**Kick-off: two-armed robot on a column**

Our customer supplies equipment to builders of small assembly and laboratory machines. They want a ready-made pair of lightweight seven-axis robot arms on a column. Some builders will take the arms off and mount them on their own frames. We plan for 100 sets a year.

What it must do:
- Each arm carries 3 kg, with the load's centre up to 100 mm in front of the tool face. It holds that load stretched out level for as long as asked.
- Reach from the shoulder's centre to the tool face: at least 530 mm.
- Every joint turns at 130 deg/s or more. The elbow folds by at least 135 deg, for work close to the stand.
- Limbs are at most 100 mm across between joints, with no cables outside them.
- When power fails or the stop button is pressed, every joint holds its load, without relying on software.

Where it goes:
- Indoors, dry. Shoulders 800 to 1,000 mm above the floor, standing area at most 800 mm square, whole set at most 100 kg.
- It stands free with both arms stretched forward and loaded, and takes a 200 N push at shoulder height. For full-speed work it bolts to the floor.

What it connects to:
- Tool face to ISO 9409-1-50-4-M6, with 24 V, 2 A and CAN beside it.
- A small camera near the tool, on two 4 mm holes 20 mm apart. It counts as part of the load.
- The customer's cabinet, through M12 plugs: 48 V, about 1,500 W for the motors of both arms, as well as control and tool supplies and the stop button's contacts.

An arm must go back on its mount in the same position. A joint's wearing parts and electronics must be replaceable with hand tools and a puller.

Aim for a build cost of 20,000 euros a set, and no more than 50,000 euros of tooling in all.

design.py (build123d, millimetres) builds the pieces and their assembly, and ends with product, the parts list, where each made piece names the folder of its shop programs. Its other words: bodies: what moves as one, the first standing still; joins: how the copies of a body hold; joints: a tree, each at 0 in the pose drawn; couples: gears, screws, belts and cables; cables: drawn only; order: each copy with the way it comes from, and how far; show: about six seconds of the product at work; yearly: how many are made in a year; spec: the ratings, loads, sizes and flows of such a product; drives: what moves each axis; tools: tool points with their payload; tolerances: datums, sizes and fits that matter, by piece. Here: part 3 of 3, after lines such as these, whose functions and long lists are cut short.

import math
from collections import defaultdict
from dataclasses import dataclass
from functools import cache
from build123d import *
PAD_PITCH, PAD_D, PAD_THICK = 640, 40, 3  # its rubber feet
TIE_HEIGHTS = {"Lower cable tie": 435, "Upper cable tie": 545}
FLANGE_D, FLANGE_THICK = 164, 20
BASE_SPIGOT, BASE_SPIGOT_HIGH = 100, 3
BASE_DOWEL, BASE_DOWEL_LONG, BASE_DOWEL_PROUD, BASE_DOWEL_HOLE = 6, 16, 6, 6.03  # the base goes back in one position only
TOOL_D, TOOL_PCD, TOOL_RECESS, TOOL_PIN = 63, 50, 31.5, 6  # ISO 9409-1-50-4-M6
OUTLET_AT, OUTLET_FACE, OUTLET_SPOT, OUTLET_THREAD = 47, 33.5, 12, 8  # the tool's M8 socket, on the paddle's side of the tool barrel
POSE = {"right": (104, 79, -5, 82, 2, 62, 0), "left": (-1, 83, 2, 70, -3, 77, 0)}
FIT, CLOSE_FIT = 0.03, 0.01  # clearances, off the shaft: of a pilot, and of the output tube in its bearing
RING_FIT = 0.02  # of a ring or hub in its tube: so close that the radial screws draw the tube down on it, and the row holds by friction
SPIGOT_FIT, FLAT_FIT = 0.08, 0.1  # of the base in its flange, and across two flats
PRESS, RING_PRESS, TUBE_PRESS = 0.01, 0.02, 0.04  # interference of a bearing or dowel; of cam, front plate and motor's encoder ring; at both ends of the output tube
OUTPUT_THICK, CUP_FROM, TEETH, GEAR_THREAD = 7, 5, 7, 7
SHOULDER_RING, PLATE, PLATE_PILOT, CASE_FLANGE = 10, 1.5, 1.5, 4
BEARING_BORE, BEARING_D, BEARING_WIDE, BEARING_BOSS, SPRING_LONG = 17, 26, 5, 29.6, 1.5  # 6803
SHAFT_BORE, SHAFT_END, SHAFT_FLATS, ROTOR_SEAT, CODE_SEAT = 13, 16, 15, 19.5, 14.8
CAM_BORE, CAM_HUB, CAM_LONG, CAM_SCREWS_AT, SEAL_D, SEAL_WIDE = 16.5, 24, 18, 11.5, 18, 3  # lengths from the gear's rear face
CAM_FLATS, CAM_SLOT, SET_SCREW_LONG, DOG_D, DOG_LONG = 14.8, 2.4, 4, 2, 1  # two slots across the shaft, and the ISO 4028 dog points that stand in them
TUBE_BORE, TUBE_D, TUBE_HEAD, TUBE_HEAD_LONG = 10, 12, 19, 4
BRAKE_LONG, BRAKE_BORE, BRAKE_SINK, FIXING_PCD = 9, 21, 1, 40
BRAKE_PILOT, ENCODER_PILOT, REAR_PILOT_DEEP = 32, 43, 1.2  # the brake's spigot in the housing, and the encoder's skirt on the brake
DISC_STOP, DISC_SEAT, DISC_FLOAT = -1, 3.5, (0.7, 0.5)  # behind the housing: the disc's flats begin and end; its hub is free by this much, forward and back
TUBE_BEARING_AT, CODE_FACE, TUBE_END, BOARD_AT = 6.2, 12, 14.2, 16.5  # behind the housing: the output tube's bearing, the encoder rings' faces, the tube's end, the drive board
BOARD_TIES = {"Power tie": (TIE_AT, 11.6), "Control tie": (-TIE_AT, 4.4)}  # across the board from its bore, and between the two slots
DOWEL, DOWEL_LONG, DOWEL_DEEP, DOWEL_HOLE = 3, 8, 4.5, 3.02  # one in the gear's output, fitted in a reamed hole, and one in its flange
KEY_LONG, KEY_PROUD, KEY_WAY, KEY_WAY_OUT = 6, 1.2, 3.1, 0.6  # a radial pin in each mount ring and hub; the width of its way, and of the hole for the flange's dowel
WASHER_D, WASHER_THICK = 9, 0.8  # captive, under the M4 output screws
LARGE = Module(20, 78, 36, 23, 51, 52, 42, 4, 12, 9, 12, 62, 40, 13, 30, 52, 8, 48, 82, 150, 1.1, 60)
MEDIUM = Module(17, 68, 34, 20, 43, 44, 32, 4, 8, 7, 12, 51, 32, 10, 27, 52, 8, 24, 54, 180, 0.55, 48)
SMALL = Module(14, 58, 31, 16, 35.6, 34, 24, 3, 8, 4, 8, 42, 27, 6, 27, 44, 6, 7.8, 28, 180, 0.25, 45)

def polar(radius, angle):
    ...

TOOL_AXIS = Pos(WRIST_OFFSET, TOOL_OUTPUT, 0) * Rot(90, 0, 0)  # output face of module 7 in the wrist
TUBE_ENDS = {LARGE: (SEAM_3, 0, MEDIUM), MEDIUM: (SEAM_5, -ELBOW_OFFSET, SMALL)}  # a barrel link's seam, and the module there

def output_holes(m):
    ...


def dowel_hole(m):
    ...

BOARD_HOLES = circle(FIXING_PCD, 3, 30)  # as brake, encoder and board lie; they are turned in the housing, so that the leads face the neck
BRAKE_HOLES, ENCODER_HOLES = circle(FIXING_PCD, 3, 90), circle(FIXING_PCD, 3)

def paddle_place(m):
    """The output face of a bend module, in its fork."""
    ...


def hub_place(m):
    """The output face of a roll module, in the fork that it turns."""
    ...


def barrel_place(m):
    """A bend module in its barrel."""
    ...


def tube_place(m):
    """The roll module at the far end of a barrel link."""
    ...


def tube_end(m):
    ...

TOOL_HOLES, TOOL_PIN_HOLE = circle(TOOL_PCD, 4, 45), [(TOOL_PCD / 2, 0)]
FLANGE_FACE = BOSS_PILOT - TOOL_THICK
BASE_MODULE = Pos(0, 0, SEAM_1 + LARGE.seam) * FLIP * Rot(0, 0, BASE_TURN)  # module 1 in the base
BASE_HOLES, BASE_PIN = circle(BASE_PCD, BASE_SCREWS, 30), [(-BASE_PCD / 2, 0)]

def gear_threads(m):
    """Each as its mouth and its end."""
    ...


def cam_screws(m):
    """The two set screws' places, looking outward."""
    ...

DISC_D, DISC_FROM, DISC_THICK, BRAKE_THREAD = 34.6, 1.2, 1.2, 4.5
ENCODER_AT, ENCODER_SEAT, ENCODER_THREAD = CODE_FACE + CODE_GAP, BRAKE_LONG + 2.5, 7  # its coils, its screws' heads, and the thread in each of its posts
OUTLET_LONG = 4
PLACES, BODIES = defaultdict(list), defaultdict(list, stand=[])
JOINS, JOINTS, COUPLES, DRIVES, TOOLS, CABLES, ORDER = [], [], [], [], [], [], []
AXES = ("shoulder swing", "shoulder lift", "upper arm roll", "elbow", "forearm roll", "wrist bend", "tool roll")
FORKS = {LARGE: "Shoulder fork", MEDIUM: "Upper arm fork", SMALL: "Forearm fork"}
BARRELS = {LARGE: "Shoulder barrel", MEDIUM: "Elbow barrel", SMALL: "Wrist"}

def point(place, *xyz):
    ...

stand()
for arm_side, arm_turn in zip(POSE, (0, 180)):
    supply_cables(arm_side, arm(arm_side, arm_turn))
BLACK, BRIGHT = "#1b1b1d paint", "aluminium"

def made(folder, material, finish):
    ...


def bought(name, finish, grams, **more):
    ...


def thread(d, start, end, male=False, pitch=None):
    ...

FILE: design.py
def module_pieces(m, grams):
    s = m.size
    # The gear maker builds the catalogue's set into a slim case, with an H6 pilot and cam bore, and two dowel holes. It is drawn without teeth or rollers
    gear = f"strain wave reducer size {s}, ratio 100, full-length cup, with sealed crossed roller bearing"
    motor = f"frameless brushless motor {m.stator} x {m.stack}, 48 V"
    brake = f"spring-applied brake {m.brake} N m, 48 V"
    spline, outer, inner, cup, cam, stator, magnets, coil = grams
    return {
        FORKS[m]: made(FORKS[m].lower().replace(" ", "_"), "aluminium A356", BLACK),  # all six castings are treated to T6
        BARRELS[m]: made(BARRELS[m].lower().replace(" ", "_"), "aluminium A356", BLACK),
        f"Paddle cover {s}": made(f"paddle_cover_{s}", "PA12", BLACK),
        f"Barrel cap {s}": made(f"barrel_cap_{s}", "PA12", BLACK),
        f"Motor housing {s}": made(f"motor_housing_{s}", "aluminium 7075-T6", BRIGHT),
        f"Front plate {s}": made(f"front_plate_{s}", "aluminium 7075-T6", BRIGHT),
        f"Rotor shaft {s}": made(f"rotor_shaft_{s}", "alloy steel 42CrMo4", "blackened steel"),
        f"Output tube {s}": made(f"output_tube_{s}", "aluminium 7075-T6", BRIGHT),
        f"Mount ring {s}": made(f"mount_ring_{s}", "aluminium 7075-T6", BRIGHT),
        f"Output hub {s}": made(f"output_hub_{s}", "aluminium 7075-T6", BRIGHT),
        f"Circular spline {s}": bought(gear, "steel", spline, threads=[thread(3, *ends) for ends in gear_threads(m)]),
        f"Crossed roller outer ring {s}": bought(gear, "steel", outer),
        f"Crossed roller inner ring {s}": bought(gear, "steel", inner, threads=[thread(m.out_screw, (*p, 0), (*p, OUTPUT_THICK)) for p in output_holes(m)]),
        f"Flexspline {s}": bought(gear, "steel", cup),
        f"Wave generator {s}": bought(gear, "steel", cam, threads=[thread(3, point(spot, 0, 0, 0), point(spot, 0, 0, (CAM_BORE - CAM_HUB) / 2)) for spot in cam_screws(m)]),
        f"Stator {s}": bought(motor, "copper", stator),
        f"Magnet rotor {s}": bought(motor, "blackened steel", magnets),
        f"Brake {s}": bought(brake, "zinc steel", coil, threads=[thread(2, (*p, BRAKE_LONG), (*p, BRAKE_LONG - BRAKE_THREAD)) for p in ENCODER_HOLES]),
        f"Brake disc {s}": bought(brake, "blackened steel", 6),
        f"O-ring {s}": {"bought": f"ORING {m.body - 5}x1", "material": "rubber NBR"},
    }


def seat(d, z, size, place=Location(), **more):
    """A round fit, by a point on its skin; "position" is the zone that its axis lies in."""
    return {"at": point(place, *polar(d / 2, 10), z), "size": size, **more}


def level(r, z, band):
    """A face that sets the encoder's gap."""
    return {"at": point(Location(), *polar(r, 10), z), "place": band}


def close(*features, datums=()):
    return {"general": "ISO 2768-mK", "features": list(features), **({"datums": [feature["at"] for feature in datums]} if datums else {})}


def dowel_seat(m, place=Location()):
    return seat(DOWEL_HOLE, -2, "H7", place * Pos(*dowel_hole(m)[0]), position=0.03)

def close_sizes(m):
    """The seats of a module, and of the links round it, that are held closer than usual. From the gear's pilot to the cam, only the rear bearing has a sliding fit."""
    s, g, front = m.size, m.gear, m.gear + PLATE
    ground, fine_turned = {"position": 0.01, "ra": 0.8}, {"position": 0.02, "ra": 0.8}  # the cam moves by 1.4 to 1.6 of the front bearing's error, and 0.4 to 0.6 of the rear one's
    rim, stator_bore = level(m.pcd / 2, front, 0.02), seat(m.stator, m.stack_from + 2, "H6", ra=0.8)
    gear_pilot, journal = seat(m.gear_pilot + RING_PRESS, g - 0.6, "js6", ra=0.8), seat(BEARING_BORE + PRESS, g + 2, "js5", ra=0.8)
    barrels = [barrel_place(m)] + [TOOL_AXIS] * (m is SMALL)
    tube = [seat(TUBE_ENDS[m][2].ring, TUBE_ENDS[m][2].row + 3, "H7", tube_place(m))] if m in TUBE_ENDS else []
    return {
        f"Motor housing {s}": close(stator_bore, seat(BEARING_D, m.rear_bearing + 3, "H6", **fine_turned), seat(BRAKE_PILOT, m.back - 0.5, "H7", position=0.05),
                                    level(BRAKE_PILOT / 2 + 1, m.back, 0.05), datums=(rim, stator_bore)),
        f"Front plate {s}": close(gear_pilot, seat(m.stator + RING_PRESS, front + 0.6, "js6", **fine_turned), seat(BEARING_D - PRESS, g + 2, "JS6", **fine_turned),
                                  rim, level(BEARING_D / 2 - 0.7, g, 0.03), datums=(level(m.pcd / 2, g, 0), gear_pilot)),
        f"Rotor shaft {s}": close(journal, seat(BEARING_BORE + PRESS, m.rear_bearing + 2, "js5", **ground), seat(CAM_BORE + RING_PRESS, g - 4, "js5", **ground),
                                  seat(ROTOR_SEAT, m.stack_from + 3, "h7"), seat(SHAFT_END - FIT, m.back + 1, "h7"), seat(CODE_SEAT + RING_PRESS, m.back + DISC_SEAT + 1, "js5", **ground),
                                  level(CODE_SEAT / 2 + 0.2, m.back + DISC_SEAT, 0.05), datums=(level(ROTOR_SEAT / 2 - 0.5, g + BEARING_WIDE, 0), journal)),
        f"Output tube {s}": close(head := seat(TUBE_HEAD + TUBE_PRESS, 2, "js6", ra=0.8), seat(TUBE_D - CLOSE_FIT, tube_end(m) - 3, "js6", position=0.05, ra=0.4), level(5.35, tube_end(m), 0.05),
                                  datums=(level(8, TUBE_HEAD_LONG, 0), head)),
        f"Mount ring {s}": close(seat(m.ring - RING_FIT, m.row + 3, "js6"), seat(m.body, m.row + 3, "H7")),
        f"Output hub {s}": close(seat(m.ring - RING_FIT, m.hub_row - 3, "js6"), seat(m.boss, 0.5, "H7"), dowel_seat(m)),
        FORKS[m]: close(seat(m.ring, m.hub_row - 3, "H7", hub_place(m)), seat(m.boss, 0.9, "H7", paddle_place(m)), dowel_seat(m, paddle_place(m))),
        BARRELS[m]: close(*(seat(m.body, m.row, "H7", place) for place in barrels), *tube),
    }


OTHER_SEATS = {
    "Base": close(seat(LARGE.ring, LARGE.row + 3, "H7", BASE_MODULE), seat(BASE_SPIGOT - SPIGOT_FIT, -1, "js7"), seat(BASE_DOWEL_HOLE, 3, "H7", Pos(*BASE_PIN[0]), position=0.04)),
    "Shoulder flange": close(seat(BASE_SPIGOT, FLANGE_THICK - 2, "H7"), seat(BASE_DOWEL - PRESS, FLANGE_THICK - 4, "H7", Pos(*BASE_PIN[0]), position=0.04)),
    "Tool flange": close(seat(TOOL_RECESS, FLANGE_FACE + 3, "H7"), seat(TOOL_D, FLANGE_FACE + 3, "h8"), seat(TOOL_PIN, FLANGE_FACE + 3, "H7", Pos(*TOOL_PIN_HOLE[0])),
                         seat(SMALL.boss, 0.5, "H7"), dowel_seat(SMALL)),
}
TUBE_BEARING = "thin ball bearing 6701 ZZ, 12 x 18 x 4"
ENCODER = "dual absolute inductive encoder kit, 19 bits on both rings, 3.3 V, SPI, gap 0.8 +-0.4"


def sway(*angles):
    return {f"{side} {axis}": angle for side, some in zip(POSE, angles) for axis, angle in zip(AXES, some)}


product = {
    "name": "Dual seven-axis lightweight robot arm on a column",
    "yearly": 100,
    "pieces": {
        "Foot plate": made("foot_plate", "mild steel S235", "light grey paint"),
        "Column": made("column", "aluminium 6063-T6", BRIGHT),
        "Beam": made("beam", "aluminium 6063-T6", BRIGHT),
        "Shoulder flange": made("shoulder_flange", "aluminium 6061-T6", BRIGHT),
        "Base": made("base", "aluminium 6061-T6", BLACK),
        "Tool flange": made("tool_flange", "aluminium 7075-T6", "black anodised"),
        "Tool dome": made("tool_dome", "PA12", BLACK),
        "Camera bracket": made("camera_bracket", "aluminium 6061-T6", "black anodised"),
        "Drive board": made("drive_board", "FR4", "green plastic"),
        **module_pieces(LARGE, (183, 64, 148, 27, 80, 180, 60, 150)),
        **module_pieces(MEDIUM, (150, 39, 86, 20, 60, 100, 28, 85)),
        **module_pieces(SMALL, (117, 15, 43, 14, 44, 44, 12, 70)),
        "Rotor bearing inner ring": {"bought": "BEARING 6803"},  # the 2RS kind, sealed on both sides, with C3 clearance
        "Rotor bearing outer ring": {"bought": "BEARING 6803"},
        "Tube bearing inner ring": bought(TUBE_BEARING, "steel", 1),
        "Tube bearing outer ring": bought(TUBE_BEARING, "steel", 2),
        "Lip seal": bought("rotary lip seal 12 x 18 x 3", "black rubber", 0.4, material="rubber NBR"),
        "Wave spring": bought("nested wave spring 26 x 21, free height 2.8, 130 N at 1.5", "steel", 0.9, material="spring steel"),
        "Motor encoder ring": bought(ENCODER, "blackened steel", 8),
        "Output encoder ring": bought(ENCODER, "blackened steel", 3),
        "Encoder stator": bought(ENCODER, "green plastic", 11, threads=[thread(2.5, (*p, BOARD_AT), (*p, BOARD_AT - ENCODER_THREAD)) for p in BOARD_HOLES]),
        "Bus socket": bought("Molex Pico-Lock 2.0 socket with keyed plug, 6 poles of 6.5 A, three a rail: 16 A", "black plastic", 0.5),
        "Pair socket": bought("Molex Pico-Lock 2.0 socket with keyed plug, 2 poles of 6.5 A", "black plastic", 0.3),
        "Quad socket": bought("Molex Pico-Lock 2.0 socket with keyed plug, 4 poles of 6.5 A, two a rail: 11 A", "black plastic", 0.4),
        "Motor socket": bought("Molex Pico-Lock 1.5 socket with keyed plug, 9 poles of 2.5 A, three a phase: 7.5 A", "black plastic", 0.4),  # its pitch and poles differ from every supply socket's
        "Control socket": bought("Hirose DF52 socket with keyed plug, 10 poles of 1.5 A, 100 V", "black plastic", 0.1),
        "Encoder socket": bought("Hirose DF52 socket with keyed plug, 6 poles", "black plastic", 0.1),
        "Brake socket": bought("Hirose DF52 socket with keyed plug, 2 poles of 2.5 A, 100 V", "black plastic", 0.1),
        "Grommet": bought("rubber grommet for a hole of 12 in 1.6, bore 9.5", "black rubber", 0.2, material="rubber EPDM"),
        **{piece: bought(f"cable tie 1.8 x 71, round the {piece.split()[0].lower()} leads", "white plastic", 0.1, material="PA6", flexible=True) for piece in BOARD_TIES},
        "Cable gland": {"bought": "GLAND M12", "finish": "black plastic"},  # drawn open; its seal closes on cables of 3 to 6.5
        "Tool socket": bought("M8 panel socket, 4 poles, 60 V 4 A", "nickel", 4, threads=[thread(OUTLET_THREAD, (0, 0, 0), (0, 0, -OUTLET_LONG), True, 1)]),
        "Power plug": bought("M12 cable plug, L-coded, 63 V 16 A", "black plastic", 25),
        "Bus plug": bought("M12 cable plug, 8 poles, 60 V 2 A", "black plastic", 20),
        "Slot nut": bought("T-slot nut with spring clip, slot 8, M6", "blackened steel", 16),
        **{piece: bought("cable tie 3.6 x 450", "white plastic", 1.6, material="PA6", flexible=True) for piece in TIE_HEIGHTS},
        **{f"Cable bush {wall}": bought(f"flanged nylon bush 10 x 12 x {wall + 1}, flange 18 x 1", "black plastic", 0.4, material="PA6") for wall in (SMALL.floor, MEDIUM.floor, LARGE.floor)},
        "Rubber foot": {"bought": f"FOOT {PAD_D}x{PAD_THICK}"},
        "Dowel": {"bought": f"ISO2338 {DOWEL}x{DOWEL_LONG}"},
        "Key pin": {"bought": f"ISO2338 {DOWEL}x{KEY_LONG}"},
        "Base dowel": {"bought": f"ISO2338 {BASE_DOWEL}x{BASE_DOWEL_LONG}"},
        # Every screw that goes into metal is set with medium thread lock. The cap screws in the gears are class 12.9: M4 at 4 N m (5 kN), M3 at 1.8 N m (3 kN).
        # At a friction of 0.15 the outputs then hold 189, 96 and 43 N m, 1.7 times their brakes.
        **{f"Washer screw M4x{length}": bought(f"socket cap screw M4x{length}, class 12.9, with captive washer", "blackened steel", grams, threads=[thread(4, (0, 0, -WASHER_THICK), (0, 0, -length), True)])
           for length, grams in ((14, 2.4), (16, 2.6))},
        "Set screw": bought("set screw M3x4 with dog point, ISO 4028", "blackened steel", 0.2, threads=[thread(3, (0, 0, 0), (0, 0, DOG_LONG - SET_SCREW_LONG), True)]),
        "Row screw": {"bought": "ISO10642 M3x10", "finish": "zinc steel"},  # class 10.9, bright zinc, tightened crosswise to 1.5 N m on a dry seat of ring or hub
        "Stand screw": {"bought": "ISO10642 M10x35"},
        **{f"Screw M{size}": {"bought": f"ISO4762 M{size.replace('_', '.')}", "finish": "stainless steel" if size == "8x30" else "blackened steel"}
           for size in ("2x6", "2_5x8", "2_5x12", "3x10", "3x12", "3x16", "4x10", "8x30", "10x35")},
    },
    "bodies": BODIES,
    "joins": JOINS,
    "joints": JOINTS,  # no axis has a stop: the ranges are the controller's
    "couples": COUPLES,
    "drives": DRIVES,
    "tools": TOOLS,
    "tolerances": {name: sizes for m in (LARGE, MEDIUM, SMALL) for name, sizes in close_sizes(m).items()} | OTHER_SEATS,
    # Four rails come from the cabinet to each arm, and run on from board to board:
    #   Motor rail, 48 V, limited to 16 A by its supply: the bridges only, through two contactors and a 16 A fuse. The brake chopper (54 V) and its capacitor sit on the arm's side.
    #     All seven axes at rated torque and top speed take 16 A. It has three contacts of 6.5 A and three cores of 0.5 mm2 a pole all the way; two of them bear the 12 A past board 1.
    #   Run rail, 48 V 1.5 A, from a control supply of its own: the brakes' coils, and the 12 V 0.03 A of each board's gate drivers. No motor can feed it.
    #   Logic rail, 48 V 0.3 A, from the control supply, never switched: 3.3 V 0.2 A on each board for controller, CAN and encoder.
    #     Two 0 V cores return both. One lies on each side of the logic rail, so that a bridge there trips its supply and feeds neither the run rail nor CAN.
    #   Tool rail, 24 V behind a 2 A electronic fuse, with a return of its own: it only passes the boards, on two contacts of 1.5 A and two cores a pole, up to the tool socket's pins.
    # The CAN transceivers bear 60 V on their lines, and their protectors stand off 48 V.
    # The stop button has two channels. Each drops a contactor with a pole in the motor rail and one in the run rail, so either alone makes the gate drivers go dead and
    # closes every brake, whatever the boards' controllers do: the coil's return switch opens with the run rail, and the coil empties into a clamp of 60 V in under 10 ms.
    # To free the arm, a hold-to-run key in the cabinet feeds the run rail with the contactors open, and the pendant lifts one brake at a time.
    # Thick grey cable: the motor rail, 6 x 0.5 mm2. Thin grey cable: the 10 control cores; the tool rail's go two to a pin of its plug. Each is gripped by its gland, and runs on to board 1.
    # Red pair and quad: the motor rail. Yellow lead: the 10 control cores, of which six go on to the tool socket. Pairs and bundles are drawn as round cables
    # Each motor: three blue leads from its board's bridge, each of three cores of 0.2 mm2 on three contacts; the largest takes 3.9 A at rated torque, and 7 A for two seconds at peak.
    # Each brake: a white twin lead from its board's switch, 0.2 A to lift it, pulsed down to half to hold it off.
    # Each encoder: a flat white lead to its board. The output's ring says where the joint is at power-up; the motor's commutates.
    "cables": CABLES,
    # The harnesses are made and tested beforehand: the plugs that pass an output tube are 9 wide at most. They are threaded, plugged and tied joint by joint
    # Modules 3 and 5 are plugged before they go into their tubes; the harness's free end is drawn through the neck, and plugged under the barrel's cap.
    # Dowels and key pins let each module, ring, hub and fork go in one way only. Axes 1 to 6 are then zeroed at their notches; axis 7 by a square from its pin hole to the lug's face.
    "order": ORDER,
    "show": [
        {"move": sway((-100, 0, 0, -20, 0, -40, 0), (0, -10, 0, -35, 0, -40, 0)), "seconds": 1.5},
        {"move": sway((-135, 5, 60, -45, -80, -130, 90), (40, 0, -60, -30, 80, -130, -90)), "seconds": 1.5},
        {"move": sway((-70, 25, -30, 10, 60, -100, -90), (-70, -25, 30, 10, -60, -100, 90)), "seconds": 1.5},
        {"move": sway((0,) * 7, (0,) * 7), "seconds": 1.5},
    ],
    "spec": {"grams": 2 * 8000 + 70000, "volts": 48, "watts": 1500},
}
